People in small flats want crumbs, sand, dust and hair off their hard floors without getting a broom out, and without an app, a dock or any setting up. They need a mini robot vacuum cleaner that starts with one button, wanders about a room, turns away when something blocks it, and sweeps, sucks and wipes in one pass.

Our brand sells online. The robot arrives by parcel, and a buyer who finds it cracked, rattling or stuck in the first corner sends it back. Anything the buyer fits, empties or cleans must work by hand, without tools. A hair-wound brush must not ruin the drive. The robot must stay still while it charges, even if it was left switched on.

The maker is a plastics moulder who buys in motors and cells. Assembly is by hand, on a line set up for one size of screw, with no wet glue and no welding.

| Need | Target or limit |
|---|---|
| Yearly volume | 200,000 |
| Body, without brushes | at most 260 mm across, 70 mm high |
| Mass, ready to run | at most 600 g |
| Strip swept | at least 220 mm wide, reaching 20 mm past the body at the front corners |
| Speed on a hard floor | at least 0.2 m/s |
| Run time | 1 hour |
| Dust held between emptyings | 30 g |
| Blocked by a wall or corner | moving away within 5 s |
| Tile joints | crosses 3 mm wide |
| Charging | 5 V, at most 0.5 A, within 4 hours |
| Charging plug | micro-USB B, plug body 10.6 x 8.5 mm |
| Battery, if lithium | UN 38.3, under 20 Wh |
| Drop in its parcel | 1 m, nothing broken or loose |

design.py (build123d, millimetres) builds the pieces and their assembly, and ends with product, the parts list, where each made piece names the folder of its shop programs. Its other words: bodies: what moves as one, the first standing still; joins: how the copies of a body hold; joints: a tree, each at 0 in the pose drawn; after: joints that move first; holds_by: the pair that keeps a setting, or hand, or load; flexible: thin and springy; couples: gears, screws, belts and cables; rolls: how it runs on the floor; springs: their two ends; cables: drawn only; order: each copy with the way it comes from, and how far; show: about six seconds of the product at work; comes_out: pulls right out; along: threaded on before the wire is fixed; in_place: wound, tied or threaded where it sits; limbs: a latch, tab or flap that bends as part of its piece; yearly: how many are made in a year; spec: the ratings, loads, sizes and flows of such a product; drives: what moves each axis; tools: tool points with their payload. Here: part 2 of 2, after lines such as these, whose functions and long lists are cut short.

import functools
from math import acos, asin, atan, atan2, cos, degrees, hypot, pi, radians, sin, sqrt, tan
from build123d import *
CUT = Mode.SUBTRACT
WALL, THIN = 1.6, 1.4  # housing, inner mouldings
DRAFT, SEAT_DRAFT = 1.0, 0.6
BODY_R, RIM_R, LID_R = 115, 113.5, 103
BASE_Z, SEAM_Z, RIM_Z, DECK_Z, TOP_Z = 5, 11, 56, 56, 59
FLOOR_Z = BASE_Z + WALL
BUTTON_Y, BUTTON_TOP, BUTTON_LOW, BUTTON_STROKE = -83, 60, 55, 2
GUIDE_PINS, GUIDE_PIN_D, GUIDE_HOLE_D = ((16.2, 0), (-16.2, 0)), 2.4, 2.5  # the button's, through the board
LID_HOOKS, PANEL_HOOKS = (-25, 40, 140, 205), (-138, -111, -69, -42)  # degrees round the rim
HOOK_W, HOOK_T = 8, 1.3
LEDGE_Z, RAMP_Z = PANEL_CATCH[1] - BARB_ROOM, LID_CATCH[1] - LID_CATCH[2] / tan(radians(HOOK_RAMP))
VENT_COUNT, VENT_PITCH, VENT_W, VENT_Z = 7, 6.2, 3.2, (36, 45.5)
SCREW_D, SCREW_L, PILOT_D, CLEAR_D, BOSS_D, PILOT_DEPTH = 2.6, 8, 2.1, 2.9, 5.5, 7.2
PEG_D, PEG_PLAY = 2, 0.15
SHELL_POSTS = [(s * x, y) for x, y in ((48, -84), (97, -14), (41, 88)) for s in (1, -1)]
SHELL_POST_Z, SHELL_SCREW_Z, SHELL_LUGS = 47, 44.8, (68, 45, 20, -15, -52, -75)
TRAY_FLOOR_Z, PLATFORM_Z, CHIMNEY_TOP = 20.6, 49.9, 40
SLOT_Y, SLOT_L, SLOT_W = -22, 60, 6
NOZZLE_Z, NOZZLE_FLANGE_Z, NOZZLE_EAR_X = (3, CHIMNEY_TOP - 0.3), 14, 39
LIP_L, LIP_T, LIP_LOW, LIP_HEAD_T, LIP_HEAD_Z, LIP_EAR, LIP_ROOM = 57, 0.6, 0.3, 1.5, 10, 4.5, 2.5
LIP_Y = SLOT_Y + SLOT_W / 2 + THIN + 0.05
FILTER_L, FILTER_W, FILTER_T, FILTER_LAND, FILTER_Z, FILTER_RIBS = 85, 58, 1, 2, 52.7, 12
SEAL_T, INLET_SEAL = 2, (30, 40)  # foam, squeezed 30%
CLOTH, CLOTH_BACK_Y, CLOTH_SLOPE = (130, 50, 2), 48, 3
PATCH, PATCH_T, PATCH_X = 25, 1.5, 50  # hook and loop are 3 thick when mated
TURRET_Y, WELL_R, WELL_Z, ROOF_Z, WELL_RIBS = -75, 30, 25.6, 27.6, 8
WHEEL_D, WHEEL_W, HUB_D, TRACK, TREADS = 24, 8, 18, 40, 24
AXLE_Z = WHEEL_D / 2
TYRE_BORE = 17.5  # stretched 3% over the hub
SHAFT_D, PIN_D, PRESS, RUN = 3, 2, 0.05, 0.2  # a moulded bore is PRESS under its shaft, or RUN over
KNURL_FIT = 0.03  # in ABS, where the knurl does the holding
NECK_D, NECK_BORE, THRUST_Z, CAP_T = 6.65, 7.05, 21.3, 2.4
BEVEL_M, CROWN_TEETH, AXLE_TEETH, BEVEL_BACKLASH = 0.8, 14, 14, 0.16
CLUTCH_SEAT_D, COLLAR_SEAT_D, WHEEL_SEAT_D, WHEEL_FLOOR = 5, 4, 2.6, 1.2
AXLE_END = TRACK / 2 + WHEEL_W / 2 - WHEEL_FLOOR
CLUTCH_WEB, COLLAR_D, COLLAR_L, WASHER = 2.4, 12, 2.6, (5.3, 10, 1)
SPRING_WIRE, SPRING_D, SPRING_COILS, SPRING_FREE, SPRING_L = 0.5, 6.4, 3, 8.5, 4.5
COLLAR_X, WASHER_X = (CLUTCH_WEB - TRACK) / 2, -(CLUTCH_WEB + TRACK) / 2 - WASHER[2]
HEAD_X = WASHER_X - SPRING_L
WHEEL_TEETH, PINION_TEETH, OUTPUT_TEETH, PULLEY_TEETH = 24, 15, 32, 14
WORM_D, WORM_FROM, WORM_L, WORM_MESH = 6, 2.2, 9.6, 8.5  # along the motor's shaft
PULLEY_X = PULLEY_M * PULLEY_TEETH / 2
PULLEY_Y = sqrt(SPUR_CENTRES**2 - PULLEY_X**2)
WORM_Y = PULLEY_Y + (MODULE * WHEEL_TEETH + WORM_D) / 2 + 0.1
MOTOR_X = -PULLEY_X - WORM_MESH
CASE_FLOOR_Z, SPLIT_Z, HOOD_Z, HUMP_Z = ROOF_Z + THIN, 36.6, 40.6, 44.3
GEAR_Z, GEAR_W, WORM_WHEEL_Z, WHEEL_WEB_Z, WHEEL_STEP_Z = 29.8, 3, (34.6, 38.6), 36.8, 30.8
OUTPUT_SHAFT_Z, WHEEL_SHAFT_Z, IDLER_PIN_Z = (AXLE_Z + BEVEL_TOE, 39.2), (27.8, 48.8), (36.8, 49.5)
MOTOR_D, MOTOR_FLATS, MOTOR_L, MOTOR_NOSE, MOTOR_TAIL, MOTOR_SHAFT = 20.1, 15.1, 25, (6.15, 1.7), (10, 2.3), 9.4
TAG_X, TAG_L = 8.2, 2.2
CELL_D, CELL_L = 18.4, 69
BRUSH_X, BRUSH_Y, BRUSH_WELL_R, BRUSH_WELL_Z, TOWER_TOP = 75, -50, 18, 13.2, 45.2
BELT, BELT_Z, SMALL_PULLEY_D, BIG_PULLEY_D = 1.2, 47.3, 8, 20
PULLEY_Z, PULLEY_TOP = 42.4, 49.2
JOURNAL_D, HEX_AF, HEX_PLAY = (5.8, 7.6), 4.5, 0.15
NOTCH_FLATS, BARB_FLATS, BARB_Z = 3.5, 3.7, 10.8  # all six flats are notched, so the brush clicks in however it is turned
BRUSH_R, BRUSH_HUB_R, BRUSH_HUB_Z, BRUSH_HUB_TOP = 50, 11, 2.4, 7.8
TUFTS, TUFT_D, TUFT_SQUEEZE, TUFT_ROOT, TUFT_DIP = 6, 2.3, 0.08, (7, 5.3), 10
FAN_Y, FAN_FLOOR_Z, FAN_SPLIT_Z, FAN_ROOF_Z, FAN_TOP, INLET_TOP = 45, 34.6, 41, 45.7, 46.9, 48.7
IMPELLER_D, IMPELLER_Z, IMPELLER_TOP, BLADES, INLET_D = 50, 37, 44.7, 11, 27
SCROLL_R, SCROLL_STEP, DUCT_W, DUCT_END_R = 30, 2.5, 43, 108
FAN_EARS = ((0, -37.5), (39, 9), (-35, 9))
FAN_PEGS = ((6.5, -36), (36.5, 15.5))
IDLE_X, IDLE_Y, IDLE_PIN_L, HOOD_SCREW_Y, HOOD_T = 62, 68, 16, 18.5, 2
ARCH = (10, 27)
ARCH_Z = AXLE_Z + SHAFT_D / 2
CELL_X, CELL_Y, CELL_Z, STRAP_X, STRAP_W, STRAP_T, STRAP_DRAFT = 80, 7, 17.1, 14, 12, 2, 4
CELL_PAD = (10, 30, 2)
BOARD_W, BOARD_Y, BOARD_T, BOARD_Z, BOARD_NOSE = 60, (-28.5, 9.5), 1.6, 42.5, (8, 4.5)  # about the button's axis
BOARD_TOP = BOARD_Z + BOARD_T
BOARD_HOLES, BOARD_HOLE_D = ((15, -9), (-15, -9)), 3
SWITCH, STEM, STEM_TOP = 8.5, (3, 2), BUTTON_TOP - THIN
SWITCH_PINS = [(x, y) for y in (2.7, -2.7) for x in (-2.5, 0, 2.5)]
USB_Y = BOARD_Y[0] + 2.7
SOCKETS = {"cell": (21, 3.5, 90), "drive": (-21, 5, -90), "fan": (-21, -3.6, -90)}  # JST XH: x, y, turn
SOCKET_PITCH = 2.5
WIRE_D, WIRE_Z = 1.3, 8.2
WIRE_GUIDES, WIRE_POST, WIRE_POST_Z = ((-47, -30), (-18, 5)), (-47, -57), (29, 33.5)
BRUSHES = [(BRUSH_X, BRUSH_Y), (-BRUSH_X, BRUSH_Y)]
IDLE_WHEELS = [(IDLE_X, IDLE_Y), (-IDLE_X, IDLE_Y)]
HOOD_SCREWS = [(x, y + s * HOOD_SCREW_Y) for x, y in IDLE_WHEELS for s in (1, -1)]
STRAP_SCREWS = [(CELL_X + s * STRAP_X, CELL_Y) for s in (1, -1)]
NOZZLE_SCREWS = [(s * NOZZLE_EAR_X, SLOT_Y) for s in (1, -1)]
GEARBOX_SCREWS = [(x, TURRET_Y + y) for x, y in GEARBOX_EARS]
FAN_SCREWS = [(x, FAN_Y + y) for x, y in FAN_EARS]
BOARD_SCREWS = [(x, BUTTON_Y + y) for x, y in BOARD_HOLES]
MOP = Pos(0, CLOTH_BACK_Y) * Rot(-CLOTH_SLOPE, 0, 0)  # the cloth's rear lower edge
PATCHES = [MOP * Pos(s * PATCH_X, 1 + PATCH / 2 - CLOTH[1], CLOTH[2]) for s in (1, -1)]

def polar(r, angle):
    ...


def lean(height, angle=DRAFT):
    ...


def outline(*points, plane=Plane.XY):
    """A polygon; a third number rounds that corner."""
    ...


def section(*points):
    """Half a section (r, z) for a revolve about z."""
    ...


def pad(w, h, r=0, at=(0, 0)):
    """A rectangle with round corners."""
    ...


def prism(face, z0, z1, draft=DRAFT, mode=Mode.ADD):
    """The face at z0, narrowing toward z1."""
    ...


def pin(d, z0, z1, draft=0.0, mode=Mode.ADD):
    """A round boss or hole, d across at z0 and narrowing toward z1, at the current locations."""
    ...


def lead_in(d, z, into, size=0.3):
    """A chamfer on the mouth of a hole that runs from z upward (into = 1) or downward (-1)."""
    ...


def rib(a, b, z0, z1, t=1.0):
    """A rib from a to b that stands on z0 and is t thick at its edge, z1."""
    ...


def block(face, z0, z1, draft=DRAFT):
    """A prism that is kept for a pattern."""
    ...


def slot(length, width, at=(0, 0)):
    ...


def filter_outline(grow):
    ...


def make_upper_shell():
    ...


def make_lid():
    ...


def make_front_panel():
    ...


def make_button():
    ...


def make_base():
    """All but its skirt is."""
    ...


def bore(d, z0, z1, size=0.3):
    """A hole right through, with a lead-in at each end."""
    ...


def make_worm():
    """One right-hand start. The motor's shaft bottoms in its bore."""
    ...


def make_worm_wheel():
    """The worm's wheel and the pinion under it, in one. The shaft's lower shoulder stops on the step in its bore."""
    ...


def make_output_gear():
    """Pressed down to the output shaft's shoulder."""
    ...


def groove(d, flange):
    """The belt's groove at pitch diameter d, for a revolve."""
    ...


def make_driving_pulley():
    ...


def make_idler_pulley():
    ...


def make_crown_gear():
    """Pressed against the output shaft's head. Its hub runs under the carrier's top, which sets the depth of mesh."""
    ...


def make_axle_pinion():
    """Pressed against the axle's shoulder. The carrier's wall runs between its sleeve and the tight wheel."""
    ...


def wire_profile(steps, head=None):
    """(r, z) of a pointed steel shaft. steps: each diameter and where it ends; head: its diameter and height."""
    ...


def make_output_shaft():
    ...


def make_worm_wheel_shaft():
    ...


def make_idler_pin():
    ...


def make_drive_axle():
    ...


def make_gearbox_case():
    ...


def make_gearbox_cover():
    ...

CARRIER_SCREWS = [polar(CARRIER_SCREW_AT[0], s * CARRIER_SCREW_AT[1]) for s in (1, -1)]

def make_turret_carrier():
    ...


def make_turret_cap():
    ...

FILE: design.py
RIM_INSIDE = HUB_D / 2 - 1.3


def both_faces(centre, web):
    """A wheel's section, the same on both faces, so that it goes on either way round."""
    r, w = HUB_D / 2, WHEEL_W / 2
    half = [(r - lean(w - 0.7, SEAT_DRAFT), w - 0.7), (r - 0.4, w - 0.3), (RIM_INSIDE + 0.1, w - 0.3), (RIM_INSIDE, web), *centre]
    return [(r, 0), *half, *[(x, -z) for x, z in half[::-1]]]


def wheel(hole):
    w, boss, rim = WHEEL_W / 2, 2.9, RIM_INSIDE
    with BuildPart() as hub:
        revolve(section(*both_faces([(boss, 0.8), (boss - 0.1, w), (hole / 2 + 0.3, w), (hole / 2, w - 0.3)], 0.8)), Axis.Z)
        with PolarLocations(0, 5):
            add([rib((boss - 0.6, 0), (rim + 0.6, 0), 0, s * (w - 1), 1.05) for s in (1, -1)])
    return hub.part


@functools.cache
def make_drive_wheel():
    """The axle bottoms in its bore."""
    with BuildPart() as hub:
        add(wheel(WHEEL_SEAT_D - KNURL_FIT))
        pin(WHEEL_SEAT_D + 1, WHEEL_W / 2 - WHEEL_FLOOR, WHEEL_W / 2)
    return hub.part


@functools.cache
def make_idle_wheel():
    return wheel(SHAFT_D + RUN)


@functools.cache
def make_slip_wheel():
    """Its flat web is gripped between the clutch's collar and washer."""
    with BuildPart() as hub:
        revolve(section(*both_faces([(0, CLUTCH_WEB / 2)], CLUTCH_WEB / 2)), Axis.Z)
        bore(CLUTCH_SEAT_D + RUN, -CLUTCH_WEB / 2, CLUTCH_WEB / 2, 0.2)
    return hub.part


def make_clutch_collar():
    """Pressed against the axle's shoulder, which sets the spring's length."""
    with BuildPart() as collar:
        pin(COLLAR_D, 0, COLLAR_L)
        bore(COLLAR_SEAT_D - PRESS, 0, COLLAR_L, 0.2)
    return collar.part


def ring(inner, outer, height):
    with BuildPart() as part:
        pin(outer, 0, height)
        pin(inner, 0, height, mode=CUT)
    return part.part


def make_clutch_spring():
    return ring(SPRING_D - 2 * SPRING_WIRE, SPRING_D, SPRING_L)


def make_washer():
    return ring(*WASHER)


@functools.cache
def make_tyre():
    r, w, seat = WHEEL_D / 2, WHEEL_W / 2 - 0.3, TYRE_BORE / 2
    mouth = seat - lean(w, SEAT_DRAFT)
    with BuildPart() as tyre:
        revolve(section((seat, 0), (mouth, -w), (r, -w, 1.8), (r, w, 1.8), (mouth, w)), Axis.Z)
        with PolarLocations(r + 0.1, TREADS, 180 / TREADS):
            Cylinder(0.6, WHEEL_W, mode=CUT)
    return tyre.part


@functools.cache
def make_wheel_hood():
    w, l = ARCH

    def vault(grow):
        with BuildPart() as part:
            with Locations((0, 0, AXLE_Z)):
                Cylinder(l / 2 + grow, 20, rotation=(0, 90, 0))
            prism(pad(w + 0.4 + 2 * grow, 40), ARCH_Z, 30, mode=Mode.INTERSECT)
        return part.part

    with BuildPart() as hood:
        x, y = IDLE_PIN_L / 2 + 1.7, HOOD_SCREW_Y + 3.3
        prism(outline((x, 12, 4), (3.5, y, 3), (-3.5, y, 3), (-x, 12, 4), (-x, -12, 4), (-3.5, -y, 3), (3.5, -y, 3), (x, -12, 4)), ARCH_Z, ARCH_Z + HOOD_T)
        add(vault(THIN))
        add(vault(0), mode=CUT)
        with Locations((0, HOOD_SCREW_Y), (0, -HOOD_SCREW_Y)):
            pin(CLEAR_D, ARCH_Z, ARCH_Z + HOOD_T, mode=CUT)
    return hood.part


# ---------------------------------------------------------------- side brushes
def hexagon(flats):
    return outline(*[polar(flats / sqrt(3), 30 + 60 * k) for k in range(6)])


HEX_Z = (6, BRUSH_WELL_Z - 1.1)  # the hub can rise further than the pulley, so that it clicks home


@functools.cache
def make_brush_pulley():
    """Pulley and hollow shaft in one; the brush goes on its hexagon."""
    low, high = (d / 2 for d in JOURNAL_D)
    flange, rim, web, step = BIG_PULLEY_D / 2 + 0.9, BIG_PULLEY_D / 2 - 2, TOWER_TOP + 0.3, BRUSH_WELL_Z + 3.5
    middle = HEX_Z[1] + THIN
    with BuildPart() as pulley:
        revolve(section((0, HEX_Z[1]), (low - 0.25, HEX_Z[1]), (low - 0.05, HEX_Z[1] + 0.3), (low, step), (low + 0.35, TOWER_TOP - 5.5), (high - 0.045, TOWER_TOP - 4),
                        (high, TOWER_TOP), (high + 1, TOWER_TOP), (high + 1.1, web), (flange, web), (flange, PULLEY_TOP), (rim + 0.1, PULLEY_TOP),
                        (rim, web + THIN), (high + 0.1, web + THIN), (high, PULLEY_TOP), (2.6, PULLEY_TOP), (2.5, TOWER_TOP - 3.5), (2, TOWER_TOP - 5), (1.6, middle), (0, middle)), Axis.Z)
        revolve(groove(BIG_PULLEY_D, flange), Axis.Z, mode=CUT)
        with PolarLocations(0, 4, 45):
            add(rib((high - 0.5, 0), (rim + 0.5, 0), web + THIN, PULLEY_TOP - 0.3))
        shoulder = BARB_Z - 0.05 - 0.4 * (HEX_AF - NOTCH_FLATS)
        rows = ((HEX_AF - 1, HEX_Z[0]), (HEX_AF, HEX_Z[0] + 1), (HEX_AF, shoulder), (NOTCH_FLATS, BARB_Z - 0.05), (NOTCH_FLATS, HEX_Z[1]))
        loft([Pos(0, 0, z) * hexagon(flats) for flats, z in rows], ruled=True)
        pin(1.2, HEX_Z[0], middle, mode=CUT)
    return pulley.part


TUFT_PLACES = [Rot(0, 0, 360 / TUFTS * k) * Pos(TUFT_ROOT[0], 0, TUFT_ROOT[1]) * Rot(0, 90 + TUFT_DIP, 0) for k in range(TUFTS)]


@functools.cache
def make_brush_hub(drilled=True):
    r, z, inner, top = BRUSH_HUB_R, BRUSH_HUB_Z, TUFT_ROOT[0] + 0.4, BRUSH_HUB_TOP
    with BuildPart() as hub:
        revolve(section((0, z), (r - 0.1, z, 0.8), (r, top), (inner + 0.1, top), (inner, z + 1.2), (4.3, z + 1.2), (3.75, HEX_Z[1]), (0, HEX_Z[1])), Axis.Z)
        # The socket runs right through; four slits free two fingers
        for end in (z, HEX_Z[1]):
            prism(hexagon(HEX_AF + HEX_PLAY), BARB_Z, end, -SEAT_DRAFT, CUT)
            for y in (1.4, -1.4):
                prism(pad(8.5, 0.7, 0, (0, y)), BARB_Z, end, -SEAT_DRAFT, CUT)
        # Barbs, ramped both ways
        for s in (1, -1):
            crest, flat = BARB_FLATS / 2, (HEX_AF + HEX_PLAY) / 2 + 0.1
            barb = [(crest, BARB_Z), (crest, BARB_Z + 0.3), (flat, HEX_Z[1] - 0.1), (flat, BARB_Z - 0.8 * (flat - crest))]
            extrude(section(*[(s * x, h) for x, h in barb]), 1, both=True)
        if drilled:
            with Locations(*TUFT_PLACES):
                pin(TUFT_D, -0.5, 6, mode=CUT)
    return hub.part


def make_tuft():
    """A bundle of nylon bristles, along z. Straight, their tips would lie 2.3 under the floor; they are drawn bent by it."""
    held, gap, splay = 6, 0.76, 0.14
    with BuildPart() as tuft:
        pin(TUFT_D + TUFT_SQUEEZE, 0, held)
        for x, y in [(0, 0)] + [polar(gap, 19 + 60 * k) for k in range(6)]:
            side = y + splay * y * (BRUSH_R - TUFT_ROOT[0] - held)
            tip = (TUFT_PLACES[0].inverse() * Pos(sqrt(BRUSH_R**2 - side**2), side, 0.42)).position
            path = Edge.make_tangent_arc((x, y, held - 1), (0, splay * y, 1), tip)
            sweep(Plane(path @ 0, z_dir=path % 0) * Face(Wire.make_circle(0.33)), path)
    return tuft.part


BELT_SPAN = hypot(BRUSH_X - PULLEY_X, BRUSH_Y - TURRET_Y - PULLEY_Y)
BELT_TURN = degrees(atan2(BRUSH_Y - TURRET_Y - PULLEY_Y, BRUSH_X - PULLEY_X))


def belt_outline(grow):
    r0, r1 = SMALL_PULLEY_D / 2 + grow, BIG_PULLEY_D / 2 + grow
    angle = degrees(acos((r0 - r1) / BELT_SPAN))
    (ax, ay), (bx, by) = polar(r0, angle), polar(r1, angle)
    with BuildSketch() as sketch:
        with BuildLine():
            ThreePointArc((ax, ay), (-r0, 0), (ax, -ay))
            Line((ax, -ay), (BELT_SPAN + bx, -by))
            ThreePointArc((BELT_SPAN + bx, -by), (BELT_SPAN + r1, 0), (BELT_SPAN + bx, by))
            Line((BELT_SPAN + bx, by), (ax, ay))
        make_face()
    return sketch.sketch


def make_belt():
    with BuildPart() as belt:
        prism(belt_outline(BELT / 2), -BELT / 2, BELT / 2, 0)
        prism(belt_outline(-BELT / 2), -BELT / 2, BELT / 2, 0, CUT)
    return belt.part


# ---------------------------------------------------------------- fan and air path
def scroll_outline(grow, end=DUCT_END_R):
    """A spiral of two arcs that opens anticlockwise into a duct to the rear slots."""
    r0, r1, far = SCROLL_R + grow, SCROLL_R + 2 * SCROLL_STEP + grow, 75
    on = lambda r, y, angle: (polar(r, angle)[0], y + polar(r, angle)[1])
    tongue, last = on(r0, -SCROLL_STEP, 102 + 3 * grow), on(r1, SCROLL_STEP, 14)
    with BuildSketch() as sketch:
        with BuildLine():
            ThreePointArc(tongue, on(r0, -SCROLL_STEP, 180), (0, -SCROLL_STEP - r0))
            ThreePointArc((0, -SCROLL_STEP - r0), on(r1, SCROLL_STEP, -40), last)
            Polyline(last, (DUCT_W / 2 - 3.5 + grow, far), (-DUCT_W / 2 - 5.5 - 1.1 * grow, far), tongue)
        make_face()
        with Locations((0, -FAN_Y)):
            Circle(end, mode=Mode.INTERSECT)
    return sketch.sketch


def scroll_flange():
    with BuildSketch() as sketch:
        add(scroll_outline(THIN + 0.3))
        add([pad(13.5, 12, 3.3, (3, -35)), pad(12, 13.5, 3.3, (36.5, 12)), pad(12, 6.8, 3.3, (-32.5, 9))])
    return sketch.sketch


def motor_outline(grow):
    with BuildSketch() as sketch:
        Circle(MOTOR_D / 2 + grow)
        Rectangle(30, MOTOR_FLATS + 2 * grow, mode=Mode.INTERSECT)
    return sketch.sketch


FAN_CUP_Z = FAN_FLOOR_Z - 12


@functools.cache
def make_fan_housing():
    with BuildPart() as housing:
        prism(scroll_outline(THIN), FAN_SPLIT_Z - THIN, FAN_FLOOR_Z)
        prism(scroll_flange(), FAN_SPLIT_Z, FAN_SPLIT_Z - THIN, 0)
        prism(scroll_outline(0, 112), FAN_SPLIT_Z, FAN_FLOOR_Z + THIN, mode=CUT)
        # Cup for a 130 motor
        prism(motor_outline(1.7), FAN_FLOOR_Z, FAN_CUP_Z, 0.6)
        prism(motor_outline(0.2), FAN_CUP_Z, FAN_FLOOR_Z, 0.6, CUT)
        pin(MOTOR_NOSE[0] + 0.1, FAN_FLOOR_Z, FAN_FLOOR_Z + THIN, mode=CUT)
        lead_in(MOTOR_NOSE[0] + 0.1, FAN_FLOOR_Z, 1)
        with Locations(*FAN_EARS):
            pin(CLEAR_D, FAN_SPLIT_Z - THIN, FAN_SPLIT_Z, mode=CUT)
        with Locations(*FAN_PEGS):
            pin(PEG_D, FAN_SPLIT_Z, FAN_SPLIT_Z + THIN)
    return housing.part


def vane(r0, r1, sweep_back, t):
    """A bent strip from radius r0 to r1."""
    points = [polar(r0, 0), polar((r0 + r1) / 2, -0.55 * sweep_back), polar(r1, -sweep_back)]
    with BuildSketch() as sketch:
        SlotArc(Edge.make_three_point_arc(*points), t)
    return sketch.sketch


@functools.cache
def make_fan_cover():
    grille = INLET_TOP - THIN
    with BuildPart() as cover:
        prism(scroll_flange(), FAN_SPLIT_Z, FAN_SPLIT_Z + THIN, 0)
        prism(scroll_outline(THIN), FAN_SPLIT_Z + THIN, FAN_TOP)
        prism(scroll_outline(0, 112), FAN_SPLIT_Z, FAN_ROOF_Z, mode=CUT)
        # The inlet rises into the tray's platform; its grille keeps fingers out
        pin(INLET_D + 2 * THIN, FAN_TOP, INLET_TOP, 3)
        pin(INLET_D, FAN_ROOF_Z, INLET_TOP, DRAFT, CUT)
        with PolarLocations(0, 6):
            add(block(vane(2.5, INLET_D / 2 + 0.3, 55, 1.2), grille, INLET_TOP, 0))
        pin(6.5, grille, INLET_TOP)
        for places, d in ((FAN_EARS, CLEAR_D), (FAN_PEGS, PEG_D + PEG_PLAY)):
            with Locations(*places):
                pin(d, FAN_SPLIT_Z, FAN_SPLIT_Z + THIN, mode=CUT)
    return cover.part


@functools.cache
def make_impeller():
    """Its blades bend back; it turns anticlockwise. The motor's shaft bottoms in its bore."""
    r, plate, top = IMPELLER_D / 2, IMPELLER_Z + 1.2, FAN_FLOOR_Z + MOTOR_SHAFT
    with BuildPart() as impeller:
        revolve(section((0, IMPELLER_Z), (r, IMPELLER_Z), (r, plate), (3, plate, 1.2), (2.3, top + 1.2), (0, top + 1.2)), Axis.Z)
        with PolarLocations(0, BLADES):
            add(block(vane(11, r - 0.9, 45, 1.15), plate, IMPELLER_TOP, 0.7))
        pin(PIN_D - PRESS, IMPELLER_Z, top, mode=CUT)
        lead_in(PIN_D - PRESS, IMPELLER_Z, 1, 0.2)
    return impeller.part


def make_filter_pad():
    """Open polyester felt that passes 0.5 m/s or more at 200 Pa."""
    with BuildPart() as felt:
        prism(filter_outline(-0.5), 0, FILTER_T, 0)
    return felt.part


RING_Z, RING_T, RING_STRETCH = (PLATFORM_Z + 0.3, FILTER_Z + 0.8 * FILTER_T), 1.2, 0.4


def make_filter_ring():
    """A soft frame, stretched over the collar, that squeezes the felt's edge by a fifth. Its two grips reach up to the lid."""
    (low, under), grip = RING_Z, FILTER_L / 2 - 0.3
    with BuildPart() as ring:
        prism(filter_outline(THIN - RING_STRETCH), low, under + RING_T)
        prism(filter_outline(0.1 - RING_STRETCH), low, under, mode=CUT)
        prism(filter_outline(0.6 - RING_STRETCH), low, low + 0.6, 45, CUT)
        prism(filter_outline(-FILTER_LAND), under, under + RING_T, 0, CUT)
        add([rib((s * grip, -3), (s * grip, 3), under + RING_T, TOP_Z - WALL - 0.3, 1.4) for s in (1, -1)])
    return ring.part


@functools.cache
def make_suction_nozzle():
    """One passage from the floor to the chimney's top."""
    mouth, wall = (lambda g: slot(SLOT_L + 2 * g, SLOT_W + 2 * g)), NOZZLE_FLANGE_Z + WALL
    with BuildPart() as nozzle:
        for z in NOZZLE_Z:
            prism(mouth(THIN + 0.1), NOZZLE_FLANGE_Z, z)
        # The flange holds the lip down, and a rib under it pinches the lip's head
        prism(pad(2 * NOZZLE_EAR_X + 7, 16, 4), NOZZLE_FLANGE_Z, wall, 0)
        y = LIP_Y - SLOT_Y + LIP_HEAD_T + 0.5
        add(rib((-LIP_L / 2, y), (LIP_L / 2, y), NOZZLE_FLANGE_Z, LIP_HEAD_Z + 0.3, 1.2))
        prism(mouth(0.15), *NOZZLE_Z, 0.8, CUT)
        with Locations((NOZZLE_EAR_X, 0), (-NOZZLE_EAR_X, 0)):
            pin(CLEAR_D, NOZZLE_FLANGE_Z, wall, mode=CUT)
    return nozzle.part


def make_lip():
    """A head whose ears stand on the base's floor, and a thin blade (0.03 N/mm) that folds back at a step."""
    half, ear = LIP_L / 2, LIP_L / 2 + LIP_EAR
    right = [(half + 1.5, LIP_HEAD_Z, 0.5), (half + 1.5, FLOOR_Z, 0.5), (ear, FLOOR_Z, 0.5), (ear, NOZZLE_FLANGE_Z, 0.5)]
    with BuildPart() as lip:
        prism(outline(*right, *[(-x, y, r) for x, y, r in right[::-1]]), 0, LIP_HEAD_T, 0)
        prism(outline((half, LIP_LOW, 1.5), (half, LIP_HEAD_Z), (-half, LIP_HEAD_Z), (-half, LIP_LOW, 1.5)), LIP_HEAD_T - LIP_T, LIP_HEAD_T, 0)
    return lip.part


def make_inlet_seal():
    return ring(*INLET_SEAL, SEAL_T)


def flat_pad(w, h, t, r):
    with BuildPart() as part:
        prism(pad(w, h, r), 0, t, 0)
    return part.part


def make_cloth():
    return flat_pad(*CLOTH, 5)


def make_patch():
    return flat_pad(PATCH, PATCH, PATCH_T, 1)


# ---------------------------------------------------------------- electrics
def make_cell_pad():
    return flat_pad(*CELL_PAD, 1)


@functools.cache
def make_cell_strap():
    def arch(r, width):
        with BuildPart() as part:
            Cylinder(r, 20, rotation=(90, 0, 0))
            prism(pad(30, width), 0, 20, STRAP_DRAFT, Mode.INTERSECT)
        return part.part

    with BuildPart() as strap:
        prism(pad(2 * STRAP_X + 7, STRAP_W, 3), 0, STRAP_T, STRAP_DRAFT)
        add(arch(CELL_D / 2 + WALL, STRAP_W))
        add(arch(CELL_D / 2, 30), mode=CUT)
        with Locations((STRAP_X, 0), (-STRAP_X, 0)):
            pin(CLEAR_D, 0, STRAP_T, mode=CUT)
    return strap.part


def make_cell():
    with BuildPart() as cell:
        Cylinder(CELL_D / 2, CELL_L)
        fillet(cell.edges().filter_by(GeomType.CIRCLE), 0.8)
    return cell.part


def make_motor():
    """Can, end bell and tags of a 130 motor with a closed tail; its front face is z = 0."""
    with BuildPart() as motor:
        prism(motor_outline(0), -MOTOR_L, 0, 0)
        pin(MOTOR_NOSE[0], 0, MOTOR_NOSE[1])
        pin(MOTOR_TAIL[0], -MOTOR_L - MOTOR_TAIL[1], -MOTOR_L)
        with Locations(*[(s * TAG_X, 0, -MOTOR_L - TAG_L / 2) for s in (1, -1)]):
            Box(0.4, 2, TAG_L)
        pin(13.2, -20, -2, mode=CUT)
        pin(PIN_D + 0.05, -MOTOR_L - 1.2, MOTOR_NOSE[1], mode=CUT)
    return motor.part


def make_rotor():
    with BuildPart() as rotor:
        revolve(section((0, -MOTOR_L - 1), (1, -MOTOR_L - 1), (1, -19.9), (2.3, -19.9), (2.3, -15), (6.2, -15), (6.2, -5), (2, -5), (2, -2.1),
                        (1, -2.1), (1, MOTOR_SHAFT - 0.2), (0.8, MOTOR_SHAFT), (0, MOTOR_SHAFT)), Axis.Z)
    return rotor.part


def make_capacitor():
    """A ceramic disc whose leads reach the motor's tags."""
    x, t = TAG_X + 0.2, 0.5
    with BuildPart() as capacitor:
        with Locations((0, 13)):
            Cylinder(2.6, 1.8)
        fillet(capacitor.edges().filter_by(GeomType.CIRCLE), 0.7)
        for s in (1, -1):
            prism(outline(*[(s * u, v) for u, v in ((x, -0.4), (x + t, -0.4), (x + t, 7.3), (1.4, 12.6), (1.1, 12.2), (x, 7))]), -t / 2, t / 2, 0)
    return capacitor.part


def board_points():
    half, (front, back), (nose, sweep_back) = BOARD_W / 2, BOARD_Y, BOARD_NOSE
    return [(half, back), (-half, back), (-half, front + sweep_back), (-nose, front), (nose, front), (half, front + sweep_back)]


SOCKET_PLACES = {name: Pos(x, y) * Rot(0, 0, turn) for name, (x, y, turn) in SOCKETS.items()}


def make_board():
    with BuildPart() as board:
        prism(outline(*board_points()), 0, BOARD_T, 0)
        for places, d in ((BOARD_HOLES, BOARD_HOLE_D), (SWITCH_PINS, 0.9), (GUIDE_PINS, GUIDE_HOLE_D),
                          ([p * Pos(s * SOCKET_PITCH / 2, 0) for p in SOCKET_PLACES.values() for s in (1, -1)], 1), ([(x, USB_Y + 1.46) for x in (2.5, -2.5)], 0.85)):
            with Locations(*places):
                pin(d, 0, BOARD_T, mode=CUT)
        for x in (3.5, -3.5):
            prism(Pos(x, USB_Y - 1.24) * Rot(0, 0, 90) * slot(1.3, 0.6), 0, BOARD_T, 0, CUT)
    return board.part


def make_switch():
    """The body of an 8.5 mm latching push switch, standing on z = 0."""
    with BuildPart() as switch:
        prism(pad(SWITCH, SWITCH), 0, SWITCH, 0)
        prism(pad(4.1, 4.1), 2.5, SWITCH, 0, CUT)
        with Locations(*SWITCH_PINS):
            pin(0.6, 0, -3.2)
    return switch.part


def make_plunger():
    with BuildPart() as plunger:
        prism(pad(4, 4), 2.5 + BUTTON_STROKE, BUTTON_LOW - BOARD_TOP - 0.2, 0)
        prism(pad(*STEM), BUTTON_LOW - BOARD_TOP - 0.2, STEM_TOP - BOARD_TOP, 0)
    return plunger.part


def make_usb_socket():
    """Micro-USB B, mouth 6.9 x 1.85 toward -y."""
    mouth = lambda g: Plane.XZ * outline((3.45 + g, 2.2 + g), (-3.45 - g, 2.2 + g), (-3.45 - g, 1.1 - g / 2), (-2.7 - g / 2, 0.35 - g), (2.7 + g / 2, 0.35 - g), (3.45 + g, 1.1 - g / 2))
    with BuildPart() as socket:
        extrude(Pos(0, 1.6) * mouth(0.35), 4.6)
        extrude(Pos(0, 0.6) * mouth(0), 4, mode=CUT)
        with Locations((0, -0.8, 1.6)):
            Box(5, 2.9, 0.6)
        with Locations((2.5, 1.46), (-2.5, 1.46)):
            pin(0.6, 0.3, -1)
    return socket.part


def make_lead_socket():
    """JST XH, two pins, side entry toward -y."""
    with BuildPart() as socket:
        prism(pad(7.4, 11.5, 0, (0, -3.45)), 0, 6.1, 0)
        prism(pad(6, 6.2, 0, (0, -6.1)), 0.9, 5.2, 0, CUT)
        prism(pad(1.5, 4, 0, (0, -7.2)), 5.2, 6.1, 0, CUT)
        with Locations((SOCKET_PITCH / 2, 0), (-SOCKET_PITCH / 2, 0)):
            pin(0.7, 0, -3.4)
    return socket.part


def make_lead_plug():
    with BuildPart() as plug:
        prism(pad(5.95, 6.2, 0, (0, -6.1)), 0.92, 5.18, 0)
        prism(pad(7.3, 1.5, 0, (0, -9.95)), 0.4, 6.1, 0)
        prism(pad(1.3, 4, 0, (0, -7.3)), 5.18, 6.1, 0)
    return plug.part


def make_screw():
    r = SCREW_D / 2
    with BuildPart() as screw:
        revolve(section((0, -SCREW_L), (0.25, -SCREW_L), (r, 2.1 - SCREW_L), (r, 0), (2.45, 0), (2.45, 1.25), (1.65, 2.15), (0, 2.15)), Axis.Z)
        for w, h in ((2.6, 0.6), (0.6, 2.6)):
            prism(pad(w, h), 2.15, 1, 0, CUT)
    return screw.part


def make_wheel_pin():
    with BuildPart() as dowel:
        revolve(section(*wire_profile([(SHAFT_D, IDLE_PIN_L)])), Axis.Z)
    return dowel.part


# ---------------------------------------------------------------- places
TURRET, FAN = Pos(0, TURRET_Y), Pos(0, FAN_Y)
LEFT_PULLEY, RIGHT_PULLEY = ((s * PULLEY_X, TURRET_Y + PULLEY_Y) for s in (-1, 1))
ALONG_X, HEAD_DOWN = Rot(0, 90, 0), Rot(180, 0, 0)
AXLE = TURRET * Pos(0, 0, AXLE_Z) * ALONG_X
DRIVE_MOTOR = Plane((MOTOR_X, TURRET_Y + WORM_Y, SPLIT_Z), x_dir=(0, -1, 0), z_dir=(1, 0, 0)).location
FAN_MOTOR = FAN * Pos(0, 0, FAN_FLOOR_Z)
ON_BOARD = Pos(0, BUTTON_Y, BOARD_TOP)
MESH_ANGLE = degrees(atan2(-PULLEY_Y, PULLEY_X))
OUTPUT_TURN = MESH_ANGLE * (1 + PINION_TEETH / OUTPUT_TEETH) + 180 + 180 / OUTPUT_TEETH
# Both turret wheels pull, and so keep its heading. The crown gear's moment (12 mm x the pull, against a half track of 20) puts 80%
# of the pull on the slip wheel, so the turret pulls 0.7 N before it swings; floor, brushes and cloth ask 0.35 N.
# When the body is blocked, that wheel slips on its clutch, and the other walks the turret round.
WHEELS = [AXLE * Pos(0, 0, TRACK / 2), AXLE * Pos(0, 0, -TRACK / 2), *[Pos(*at, AXLE_Z) * ALONG_X for at in IDLE_WHEELS]]
SCREW_SEATS = {
    "gearbox": [Pos(*at, SPLIT_Z + THIN) for at in GEARBOX_SCREWS],
    "turret": [TURRET * Pos(*at, AXLE_Z - CAP_T) * HEAD_DOWN for at in CARRIER_SCREWS],
    "hoods": [Pos(*at, ARCH_Z + HOOD_T) for at in HOOD_SCREWS],
    "nozzle": [Pos(*at, NOZZLE_FLANGE_Z + WALL) for at in NOZZLE_SCREWS],
    "fan": [Pos(*at, FAN_SPLIT_Z + THIN) for at in FAN_SCREWS],
    "strap": [Pos(*at, CELL_Z + STRAP_T) for at in STRAP_SCREWS],
    "board": [Pos(*at, BOARD_TOP) for at in BOARD_SCREWS],
    "shell": [Pos(*at, SHELL_SCREW_Z) * HEAD_DOWN for at in SHELL_POSTS],
}

if __name__ == "__main__":
    motor, rotor, capacitor, screw, tuft, patch = make_motor(), make_rotor(), make_capacitor(), make_screw(), make_tuft(), make_patch()
    belt, wheel_pin, lead_socket, lead_plug = make_belt(), make_wheel_pin(), make_lead_socket(), make_lead_plug()
    assembly = Compound(children=[
        Pos() * make_base(),  # Base-1
        Pos() * make_upper_shell(),  # Upper shell-1
        Pos() * make_lid(),  # Lid-1
        Pos() * make_front_panel(),  # Front panel-1
        Pos(0, BUTTON_Y) * make_button(),  # Button-1
        TURRET * make_gearbox_case(),  # Gearbox case-1
        TURRET * make_gearbox_cover(),  # Gearbox cover-1
        DRIVE_MOTOR * motor,  # Drive motor-1
        DRIVE_MOTOR * rotor,  # Drive motor rotor-1
        DRIVE_MOTOR * Pos(0, 0, -MOTOR_L - 1.6) * Rot(-90, 0, 0) * capacitor,  # Suppression capacitor-1
        DRIVE_MOTOR * Pos(0, 0, WORM_FROM) * make_worm(),  # Worm-1
        Pos(*LEFT_PULLEY) * make_worm_wheel(),  # Worm wheel-1
        Pos(*LEFT_PULLEY, WHEEL_SHAFT_Z[0]) * make_worm_wheel_shaft(),  # Worm wheel shaft-1
        Pos(*LEFT_PULLEY) * make_driving_pulley(),  # Driving pulley-1
        Pos(*RIGHT_PULLEY) * Rot(0, 0, 180 / PULLEY_TEETH) * make_idler_pulley(),  # Idler pulley-1
        Pos(*RIGHT_PULLEY, IDLER_PIN_Z[0]) * make_idler_pin(),  # Idler pin-1
        TURRET * Rot(0, 0, OUTPUT_TURN) * make_output_gear(),  # Output gear-1

        TURRET * Pos(0, 0, OUTPUT_SHAFT_Z[1]) * HEAD_DOWN * make_output_shaft(),  # Output shaft-1
        TURRET * Pos(0, 0, AXLE_Z) * make_crown_gear(),  # Crown gear-1
        TURRET * make_turret_carrier(),  # Turret carrier-1
        TURRET * make_turret_cap(),  # Turret cap-1
        AXLE * Pos(0, 0, AXLE_END) * HEAD_DOWN * make_drive_axle(),  # Drive axle-1
        AXLE * Rot(0, 0, 180 / AXLE_TEETH) * make_axle_pinion(),  # Axle pinion-1
        WHEELS[0] * make_drive_wheel(),  # Drive wheel-1
        WHEELS[1] * make_slip_wheel(),  # Slip wheel-1
        AXLE * Pos(0, 0, COLLAR_X) * make_clutch_collar(),  # Clutch collar-1
        AXLE * Pos(0, 0, WASHER_X) * make_washer(),  # Washer-1
        AXLE * Pos(0, 0, HEAD_X) * make_clutch_spring(),  # Clutch spring-1
        *[place * make_idle_wheel() for place in WHEELS[2:]],  # Idle wheel
        *[place * make_tyre() for place in WHEELS],  # Tyre
        *[place * Pos(0, 0, -IDLE_PIN_L / 2) * wheel_pin for place in WHEELS[2:]],  # Wheel pin
        *[Pos(*at) * make_wheel_hood() for at in IDLE_WHEELS],  # Wheel hood
        *[Pos(*at) * make_brush_pulley() for at in BRUSHES],  # Brush pulley
        *[Pos(*at) * make_brush_hub() for at in BRUSHES],  # Brush hub
        *[Pos(*at) * place * tuft for at in BRUSHES for place in TUFT_PLACES],  # Bristle tuft
        Pos(*RIGHT_PULLEY, BELT_Z) * Rot(0, 0, BELT_TURN) * belt,  # Belt-1
        Pos(*LEFT_PULLEY, BELT_Z) * Rot(0, 0, 180 - BELT_TURN) * belt,  # Belt-2
        FAN * make_fan_housing(),  # Fan housing-1
        FAN * make_fan_cover(),  # Fan cover-1
        FAN * Pos(0, 0, FAN_TOP) * make_inlet_seal(),  # Inlet seal-1
        FAN * make_impeller(),  # Impeller-1
        FAN_MOTOR * motor,  # Fan motor-1
        FAN_MOTOR * rotor,  # Fan motor rotor-1
        FAN_MOTOR * Pos(0, 0, -MOTOR_L - 1.4) * capacitor,  # Suppression capacitor-2
        FAN * Pos(0, 0, FILTER_Z) * make_filter_pad(),  # Filter pad-1
        FAN * make_filter_ring(),  # Filter ring-1
        Pos(0, SLOT_Y) * make_suction_nozzle(),  # Suction nozzle-1
        Pos(0, LIP_Y + LIP_HEAD_T) * Rot(90, 0, 0) * make_lip(),  # Rubber lip-1
        *[place * Pos(0, 0, PATCH_T) * patch for place in PATCHES],  # Hook patch
        *[place * patch for place in PATCHES],  # Loop patch
        MOP * Pos(0, -CLOTH[1] / 2) * make_cloth(),  # Mop cloth-1
        Pos(CELL_X, CELL_Y, FLOOR_Z) * make_cell_pad(),  # Cell pad-1
        Pos(CELL_X, CELL_Y, CELL_Z) * Rot(90, 0, 0) * make_cell(),  # Battery-1
        Pos(CELL_X, CELL_Y, CELL_Z) * make_cell_strap(),  # Cell strap-1
        Pos(0, BUTTON_Y, BOARD_Z) * make_board(),  # Board-1
        ON_BOARD * make_switch(),  # Power switch-1
        ON_BOARD * make_plunger(),  # Switch plunger-1
        ON_BOARD * Pos(0, USB_Y) * make_usb_socket(),  # USB socket-1
        *[ON_BOARD * place * lead_socket for place in SOCKET_PLACES.values()],  # Lead socket
        *[ON_BOARD * place * lead_plug for place in SOCKET_PLACES.values()],  # Lead plug
        *[seat * screw for seats in SCREW_SEATS.values() for seat in seats],  # Screw
    ])

UP, DOWN, X = [0, 0, 1], [0, 0, -1], [1, 0, 0]
BLACK, MATTE, WHITE = "#0c0e10 gloss plastic", "#25292b matte plastic", "white plastic"
MOTOR_RPM, FAN_RPM = 9000, 11000  # worm and belts turn the brushes at 150 rpm
AXLE_RATIO = WHEEL_TEETH * OUTPUT_TEETH / PINION_TEETH * AXLE_TEETH / CROWN_TEETH  # 51.2: 176 rpm, 0.22 m/s
DRIVE_MOTOR_NAME = "130 brushed DC motor 3.7 V 1.3 W, 9000 rpm at 0.75 mN m, stall 2.5 mN m, knurled shaft"
FAN_MOTOR_NAME = "130 brushed DC motor 3.7 V 2 W, 11000 rpm at 1 mN m, stall 3.5 mN m, knurled shaft"
SWITCH_NAME = "latching push switch 8.5 x 8.5, two poles, 30 V 1 A a pole, with return spring"
WHEEL_NAMES = "Drive wheel-1", "Slip wheel-1", "Idle wheel-1", "Idle wheel-2"
HOOK_BEND = 5  # degrees
PATCH_NAME = "self-adhesive hook-and-loop fastener 25 x 25"


def made(name, material, finish):
    return {name: {"folder": name.lower().replace(" ", "_"), "material": material, "finish": finish}}


def screws(place):
    names = [key for key, seats in SCREW_SEATS.items() for _ in seats]
    return [f"Screw-{k + 1}" for k, key in enumerate(names) if key == place]


def tufts(brush):
    return [f"Bristle tuft-{TUFTS * (brush - 1) + k + 1}" for k in range(TUFTS)]


def put(copies, way=UP, travel=60):
    return {"put": [copies] if isinstance(copies, str) else copies, "from": list(way), "travel": travel}


def group(name, first, *steps):
    return {"group": name, "steps": [{"put": [first] if isinstance(first, str) else first}, *steps]}


def hinge(name, at, axis, on="frame"):
    return {"name": name, "type": "hinge", "on": on, "moves": name, "at": list(at), "axis": axis}


def lead(socket, pole, way, end, heading):
    """A 24 AWG wire from a plug's pole (1 red, -1 black) along the way to a tag."""
    place = ON_BOARD * SOCKET_PLACES[socket]
    start, out = ((place * Pos(-pole * SOCKET_PITCH / 2, y, 3)).position for y in (-10.7, -11.7))
    points = [Vector(start), *map(Vector, way), Vector(end)]
    turns = [out - start, *[(b - a).normalized() for a, b in zip(points, points[2:])], Vector(heading)]
    return {"d": WIRE_D, "finish": "red plastic" if pole > 0 else "black plastic",
            "through": [["frame", [round(v, 2) for v in p], [round(v, 2) for v in t]] for p, t in zip(points, turns)]}


def fan_way(side):
    """Down beside the gearbox, under the belt, and through both forks."""
    first, second = ([(x + side * WIRE_D / 2, y + dy, WIRE_Z) for dy in (-7, -2.5, 2.5, 7)] for x, y in WIRE_GUIDES)
    return [(-39 + side, -84.5 + side, 43), (-43 + side, -76, 27), (-52 + side, -61, 15), (-51 + side, -48, 10), *first,
            (-43 + side, -12.5 - side, 9.5), (-27, -9 - side, 9.5), *second]


DRIVE_TAG_X, DRIVE_TAG_Y, FAN_TAG_Z = MOTOR_X - MOTOR_L - TAG_L, TURRET_Y + WORM_Y, FAN_FLOOR_Z - MOTOR_L - 1.2

product = {
    "name": "Mini robot vacuum cleaner",
    "yearly": 200000,
    "pieces": {
        **made("Base", "ABS", BLACK),
        **made("Upper shell", "ABS", BLACK),
        **made("Lid", "ABS", MATTE),
        **made("Front panel", "ABS", MATTE),
        **made("Button", "ABS", MATTE),
        **made("Gearbox case", "ABS", BLACK),
        **made("Gearbox cover", "ABS", BLACK),
        **made("Worm", "PA6", WHITE),
        **made("Worm wheel", "acetal (POM)", WHITE),
        **made("Output gear", "PA6", WHITE),
        **made("Crown gear", "acetal (POM)", WHITE),
        **made("Axle pinion", "PA6", WHITE),
        **made("Driving pulley", "acetal (POM)", WHITE),
        **made("Idler pulley", "PA6", WHITE),
        **made("Worm wheel shaft", "cold-heading steel C10C", "zinc steel"),
        **made("Output shaft", "cold-heading steel C10C", "zinc steel"),
        **made("Idler pin", "cold-heading steel C10C", "zinc steel"),
        **made("Drive axle", "cold-heading steel C10C", "zinc steel"),
        **made("Turret carrier", "ABS", BLACK),
        **made("Turret cap", "ABS", BLACK),
        **made("Drive wheel", "ABS", BLACK),
        **made("Slip wheel", "ABS", BLACK),
        **made("Clutch collar", "acetal (POM)", WHITE),
        **made("Clutch spring", "spring steel", "steel"),
        **made("Idle wheel", "ABS", BLACK),
        **made("Tyre", "TPE", "dark grey rubber"),
        **made("Wheel hood", "ABS", BLACK),
        **made("Brush pulley", "acetal (POM)", BLACK),
        **made("Brush hub", "PP", BLACK),
        **made("Fan housing", "ABS", BLACK),
        **made("Fan cover", "ABS", BLACK),
        **made("Inlet seal", "foam", "dark grey foam"),
        **made("Impeller", "PP", BLACK),
        **made("Filter pad", "felt", "light grey felt"),
        **made("Filter ring", "TPE", "black rubber"),
        **made("Suction nozzle", "ABS", "light grey plastic"),
        **made("Rubber lip", "TPE", "light grey rubber"),
        **made("Mop cloth", "fabric", "light blue fabric"),
        **made("Cell pad", "foam", "dark grey foam"),
        **made("Cell strap", "ABS", BLACK),
        **made("Board", "FR4", "green"),
        "Drive motor": {"bought": DRIVE_MOTOR_NAME, "material": "steel", "finish": "zinc steel", "grams": 12},
        "Drive motor rotor": {"bought": DRIVE_MOTOR_NAME, "material": "steel", "finish": "steel", "grams": 5},
        "Fan motor": {"bought": FAN_MOTOR_NAME, "material": "steel", "finish": "zinc steel", "grams": 12},
        "Fan motor rotor": {"bought": FAN_MOTOR_NAME, "material": "steel", "finish": "steel", "grams": 5},
        "Suppression capacitor": {"bought": "ceramic disc capacitor 100 nF 50 V", "finish": "orange plastic", "grams": 0.2},
        # Stretched a tenth: its own tension drives, and it slips if a brush tangles
        "Belt": {"bought": "square drive belt 1.2 x 1.2, 170 long, fitted at 186", "material": "rubber NBR", "finish": "light grey rubber", "grams": 0.3},
        "Bristle tuft": {"bought": "tuft of 0.2 nylon bristles, 43 long, with anchor wire", "material": "PA6", "finish": "black plastic", "grams": 0.12, "flexible": True},
        "Hook patch": {"bought": PATCH_NAME, "material": "fabric", "finish": "white fabric", "grams": 0.2},
        "Loop patch": {"bought": PATCH_NAME, "material": "fabric", "finish": "white fabric", "grams": 0.2},
        "Battery": {"bought": "18650 lithium-ion battery 3.7 V 1.2 Ah with protection circuit, NTC thermistor cut-off and leads", "finish": "blue plastic", "grams": 38},
        "Power switch": {"bought": SWITCH_NAME, "finish": "grey plastic", "grams": 0.8},
        "Switch plunger": {"bought": SWITCH_NAME, "finish": "white plastic", "grams": 0.2},
        "USB socket": {"bought": "micro-USB B socket 5 V 1.8 A", "finish": "steel", "grams": 0.3},
        "Lead socket": {"bought": "JST XH connector, 2 pins, side entry, 3 A", "finish": "white plastic", "grams": 0.4},
        "Lead plug": {"bought": "JST XH connector, 2 pins, side entry, 3 A", "finish": "white plastic", "grams": 0.2},
        "Wheel pin": {"bought": "ISO2338 3x16"},
        "Washer": {"bought": "ISO7089 M5"},
        "Screw": {"bought": "TAPPING 2.6x8"},
    },
    "bodies": {
        "frame": ["Base-1"],
        "drive motor": ["Drive motor rotor-1", "Worm-1"],
        "worm wheel": ["Worm wheel-1", "Worm wheel shaft-1", "Driving pulley-1"],
        "idler": ["Idler pulley-1"],
        "output": ["Output shaft-1", "Output gear-1", "Crown gear-1"],
        "turret swivel": ["Turret carrier-1", "Turret cap-1", *screws("turret")],
        "drive axle": ["Drive axle-1", "Axle pinion-1", "Drive wheel-1", "Tyre-1", "Clutch collar-1", "Clutch spring-1"],
        "slip wheel": ["Slip wheel-1", "Tyre-2", "Washer-1"],
        "left idle wheel": ["Idle wheel-1", "Tyre-3"],
        "right idle wheel": ["Idle wheel-2", "Tyre-4"],
        "left brush": ["Brush pulley-1", "Brush hub-1", *tufts(1)],
        "right brush": ["Brush pulley-2", "Brush hub-2", *tufts(2)],
        "fan": ["Fan motor rotor-1", "Impeller-1"],
        "button": ["Switch plunger-1", "Button-1"],
        "lid": ["Lid-1"],
    },
    "joins": [
        *[[a, b, "press"] for a, b in (
            ("Worm-1", "Drive motor rotor-1"), ("Worm wheel-1", "Worm wheel shaft-1"), ("Driving pulley-1", "Worm wheel shaft-1"),
            ("Idler pin-1", "Gearbox cover-1"), ("Output gear-1", "Output shaft-1"), ("Crown gear-1", "Output shaft-1"),
            ("Axle pinion-1", "Drive axle-1"), ("Drive wheel-1", "Drive axle-1"), ("Clutch collar-1", "Drive axle-1"),
            ("Impeller-1", "Fan motor rotor-1"), ("Filter ring-1", "Upper shell-1"), ("Button-1", "Switch plunger-1"))],
        # The tyres are stretched over their wheels
        *[[f"Tyre-{k}", name, "press"] for k, name in enumerate(WHEEL_NAMES, 1)],
        *[[f"Brush hub-{k}", f"Brush pulley-{k}", "snap"] for k in (1, 2)],
        # Each tuft is driven in folded over an anchor wire that bites into the hub
        *[[name, f"Brush hub-{k}", "press"] for k in (1, 2) for name in tufts(k)],
        ["Front panel-1", "Upper shell-1", "snap"],
        ["Inlet seal-1", "Fan cover-1", "glue"],
        ["Cell pad-1", "Base-1", "glue"],
        *[[f"Hook patch-{k}", "Base-1", "glue"] for k in (1, 2)],
        *[[f"Loop patch-{k}", "Mop cloth-1", "sew"] for k in (1, 2)],
        ["Suppression capacitor-1", "Drive motor-1", "solder"],
        ["Suppression capacitor-2", "Fan motor-1", "solder"],
        *[[name, "Board-1", "solder"] for name in ("Power switch-1", "USB socket-1", "Lead socket-1", "Lead socket-2", "Lead socket-3")],
    ],
    "joints": [
        hinge("drive motor", (MOTOR_X, DRIVE_TAG_Y, SPLIT_Z), X),
        hinge("worm wheel", (*LEFT_PULLEY, SPLIT_Z), UP),
        hinge("idler", (*RIGHT_PULLEY, BELT_Z), UP),
        hinge("output", (0, TURRET_Y, GEAR_Z), UP),
        hinge("turret swivel", (0, TURRET_Y, THRUST_Z), UP),
        hinge("drive axle", (0, TURRET_Y, AXLE_Z), X, "turret swivel"),
        {**hinge("slip wheel", (-TRACK / 2, TURRET_Y, AXLE_Z), X, "drive axle"), "holds_by": ["Slip wheel-1", "Clutch collar-1"]},
        hinge("left idle wheel", (*IDLE_WHEELS[0], AXLE_Z), X),
        hinge("right idle wheel", (*IDLE_WHEELS[1], AXLE_Z), X),
        hinge("left brush", (*BRUSHES[0], TOWER_TOP), UP),
        hinge("right brush", (*BRUSHES[1], TOWER_TOP), UP),
        hinge("fan", (0, FAN_Y, FAN_FLOOR_Z), UP),
        {"name": "button", "type": "slide", "on": "frame", "moves": "button", "at": [0, BUTTON_Y, BUTTON_LOW], "axis": UP,
         "range": [-BUTTON_STROKE, 0], "holds_by": ["Switch plunger-1", "Power switch-1"]},
        # Shut, its four hooks hold it; a nail's pull cams them in by their ramps, and no hand bends them first
        {"name": "lid", "type": "slide", "on": "frame", "moves": "lid", "at": [0, 0, TOP_Z], "axis": UP, "range": [0, 40], "comes_out": True,
         "after": {f"lid hook {k + 1}": HOOK_BEND for k in range(len(LID_HOOKS))}, "holds_by": "hand"},
    ],
    "limbs": [{"name": f"lid hook {k + 1}", "of": "Lid-1", "at": [*polar(LID_R - HOOK_T / 2, angle), DECK_Z], "axis": [*polar(1, angle + 90), 0], "range": [0, HOOK_BEND],
               "box": [[*(v - 5 for v in polar(LID_R, angle)), RAMP_Z - 6], [*(v + 5 for v in polar(LID_R, angle)), DECK_Z - 0.1]]} for k, angle in enumerate(LID_HOOKS)],
    "springs": [{"copy": "Clutch spring-1", "from": ["drive axle", [HEAD_X, TURRET_Y, AXLE_Z]], "to": ["slip wheel", [WASHER_X, TURRET_Y, AXLE_Z]]}],
    "couples": [
        # Crown gear and pinion are a differential: the output shaft turns with the axle and with the swivel.
        {"follows": "output", "drive": "drive axle", "ratio": -AXLE_TEETH / CROWN_TEETH, "between": ["Crown gear-1", "Axle pinion-1"]},
        {"follows": "worm wheel", "drive": "output", "ratio": -OUTPUT_TEETH / PINION_TEETH, "between": ["Worm wheel-1", "Output gear-1"]},
        {"follows": "drive motor", "drive": "worm wheel", "ratio": WHEEL_TEETH, "between": ["Worm-1", "Worm wheel-1"]},
        {"follows": "idler", "drive": "worm wheel", "ratio": -1, "between": ["Idler pulley-1", "Driving pulley-1"]},
        {"follows": "left brush", "drive": "idler", "between": ["Brush pulley-1", "Idler pulley-1"], "belt": "Belt-1"},
        {"follows": "right brush", "drive": "worm wheel", "between": ["Brush pulley-2", "Driving pulley-1"], "belt": "Belt-2"},
    ],
    # The greased worm passes 45% of the motor's torque, 8 mN m. The brushes and belts take 2.5 of it, and the rest goes to the axle,
    # which needs 4.2 mN m on a level floor with the cloth on, and takes 9 when the body is blocked.
    "drives": [
        # This motor also swings the turret and turns both brushes, which have no drive of their own
        {"joint": "drive axle", "by": ["Drive motor-1", "Drive motor rotor-1"], "rated": 0.011, "peak": 0.04, "speed": round(6 * MOTOR_RPM / AXLE_RATIO), "with": "turret swivel"},
        {"joint": "fan", "by": ["Fan motor-1", "Fan motor rotor-1"], "rated": 0.001, "peak": 0.0035, "speed": 6 * FAN_RPM},
    ],
    # Tyre-2 rolls too: its clutch takes it round with the axle
    "rolls": {"along": [0, -1, 0], "wheels": [["drive axle", "Tyre-1"], ["left idle wheel", "Tyre-3"], ["right idle wheel", "Tyre-4"]], "driven_by": "drive axle"},
    # The payload is dust, and lies in the tray behind the nozzle
    "tools": [{"on": "Suction nozzle-1", "at": [0, SLOT_Y - SLOT_W / 2, NOZZLE_Z[0]], "payload_kg": 0.03}],
    # Rails: VBUS, 5 V 0.5 A from the USB socket, feeds the charger. VBAT, 3.7 V from the battery, comes in at Lead socket-1 (3 A)
    # through a resettable fuse that holds 1.25 A. VM, 3.7 V 0.9 A (2.6 A at starting), leaves a 4 A MOSFET. The power switch, which is
    # also the stop, carries only its gate current, and the charger's status outputs hold it off, so the motors stand still while it is plugged in.
    # VBUS also lifts that gate through a resistor, so that a flat cell whose protection has opened charges with the switch left on.
    # Drive motor, 0.35 A, 1 A stalled: VM, a resettable fuse that trips by 0.8 A, Lead socket-2, third and fourth wire.
    # Fan motor, 0.55 A, 1.6 A stalled: VM, a resettable fuse that trips by 1.3 A, Lead socket-3, fifth and sixth wire.
    # There are no sensors, encoders or brakes.
    "cables": [
        *[lead("cell", pole, [(40 - pole, -76 - pole, 42), (45 - pole, -64, 28), (54, -44 - pole, 21), (70, -37 - pole, 21)],
               (CELL_X + 2 * pole, CELL_Y - CELL_L / 2, CELL_Z + 3), (0, 1, 0)) for pole in (1, -1)],
        lead("drive", 1, [(-39, -75.5, 45.5), (-46.5, -70, 40.5)], (DRIVE_TAG_X, DRIVE_TAG_Y - TAG_X, SPLIT_Z + 1), (0.7, 0.4, -0.5)),
        lead("drive", -1, [(-41, -78, 43.5), *[(WIRE_POST[0], WIRE_POST[1] + dy, WIRE_POST_Z[0] + dz) for dy, dz in ((-13, 5), (-4, 1.4), (3.5, 1.4), (8.5, 3.5))]],
             (DRIVE_TAG_X, DRIVE_TAG_Y + TAG_X, SPLIT_Z - 1), (1, 0, 0.5)),
        lead("fan", 1, [*fan_way(1), (-15.5, 19, 11.5), (-8, 24, 11.5), (4, 31, WIRE_Z)], (TAG_X, FAN_Y - 1, FAN_TAG_Z), (0, 1, 0)),
        lead("fan", -1, [*fan_way(-1), (-17, 20.5, 11.5), (-10.5, 27, 11.5), (-TAG_X, 35, WIRE_Z)], (-TAG_X, FAN_Y - 1, FAN_TAG_Z), (0, 1, 0)),
    ],
    "order": [
        {"put": ["Base-1"]},
        # Gearbox and swivel
        put("Gearbox case-1"),
        put("Turret carrier-1", DOWN),
        group("output shaft", "Output shaft-1", put("Crown gear-1", UP, 30)),
        put("@output shaft", DOWN),
        # An anvil under the shaft's head takes this press
        put("Output gear-1"),
        group("worm wheel", "Worm wheel shaft-1", put("Worm wheel-1", DOWN, 15)),
        put("@worm wheel"),
        group("drive motor", ["Drive motor-1", "Drive motor rotor-1"], put("Worm-1", X, 15), put("Suppression capacitor-1", (-1, 0, 0), 10)),
        put("@drive motor"),
        put("Gearbox cover-1"),
        put(screws("gearbox")),
        put("Driving pulley-1"),
        put("Idler pulley-1"),
        put("Idler pin-1"),
        # Axle
        *[group(f"wheel {k}", name, put(f"Tyre-{k}", X, 10), *[put(f"Wheel pin-{k - 2}", X, 20)] * (k > 2)) for k, name in enumerate(WHEEL_NAMES, 1)],
        group("axle", "Drive axle-1", *[put(name, X, 60) for name in ("Clutch spring-1", "Washer-1", "@wheel 2", "Clutch collar-1", "Axle pinion-1", "@wheel 1")]),
        put("@axle", DOWN),
        put("Turret cap-1", DOWN),
        put(screws("turret"), DOWN),
        # Idle wheels, nozzle and brush drives
        put("@wheel 3"),
        put("@wheel 4"),
        put(["Wheel hood-1", "Wheel hood-2"]),
        put(screws("hoods")),
        put("Rubber lip-1"),
        put("Suction nozzle-1"),
        put(screws("nozzle")),
        put(["Brush pulley-1", "Brush pulley-2"]),
        # The belts are stretched over their pulleys by hand
        {"put": ["Belt-1"], "in_place": "wound"},
        {"put": ["Belt-2"], "in_place": "wound"},
        # Fan
        group("fan", ["Fan motor-1", "Fan motor rotor-1"], put("Suppression capacitor-2", DOWN, 10), put("Fan housing-1", UP, 30), put("Impeller-1", UP, 15)),
        put("@fan"),
        put("Fan cover-1"),
        put(screws("fan")),
        put("Inlet seal-1"),
        # Electrics
        put("Cell pad-1"),
        put("Battery-1"),
        put("Cell strap-1"),
        put(screws("strap")),
        # The plugs are crimped on the leads, and go in sideways once the board is screwed down
        group("board", "Board-1", put("USB socket-1", UP, 10), put(["Power switch-1", "Switch plunger-1"], UP, 10),
              *[put([f"Lead socket-{k}", f"Lead plug-{k}"], UP, 10) for k in (1, 2, 3)]),
        put("@board"),
        put(screws("board")),
        # Housing
        put("Upper shell-1"),
        put(screws("shell"), DOWN),
        put("Button-1", UP, 25),
        put("Front panel-1", UP, 25),
        put("Filter pad-1", UP, 20),
        put("Filter ring-1", UP, 20),
        put("Lid-1", UP, 30),
        # Brushes and cloth are packed loose, and fitted by the user
        *[group(f"brush {k}", f"Brush hub-{k}", *[put(name, (*polar(1, 360 / TUFTS * i), -lean(1, TUFT_DIP)), 10) for i, name in enumerate(tufts(k))]) for k in (1, 2)],
        put("@brush 1", DOWN, 20),
        put("@brush 2", DOWN, 20),
        # The loop patches come sewn to the cloth
        *[put([f"Hook patch-{k}", f"Loop patch-{k}"], DOWN, 10) for k in (1, 2)],
        put("Mop cloth-1", DOWN, 10),
    ],
    # Switched on, it sweeps straight ahead; blocked, it swings its turret round, and goes on.
    "show": [
        {"move": {"button": -BUTTON_STROKE}, "seconds": 0.4},
        {"move": {"button": -BUTTON_STROKE / 2}, "seconds": 0.3},
        {"move": {"drive axle": 1080, "fan": 3600}, "seconds": 2.3, "steady": True},
        {"move": {"turret swivel": -360, "slip wheel": -360 * TRACK / WHEEL_D, "fan": 5400}, "seconds": 1.2, "steady": True},
        {"move": {"drive axle": 1800, "fan": 7800}, "seconds": 1.6, "steady": True},
    ],
    "spec": {
        "size": [None, None, BUTTON_TOP],
        "grams": 450,
        "volts": 3.7,
        "watts": 3.3,
        "run_hours": 1,
        "flows": [{"of": "air", "in": [0, SLOT_Y, NOZZLE_Z[0] + 2], "out": [0, 110, sum(VENT_Z) / 2], "bore": 2.5}],
    },
}
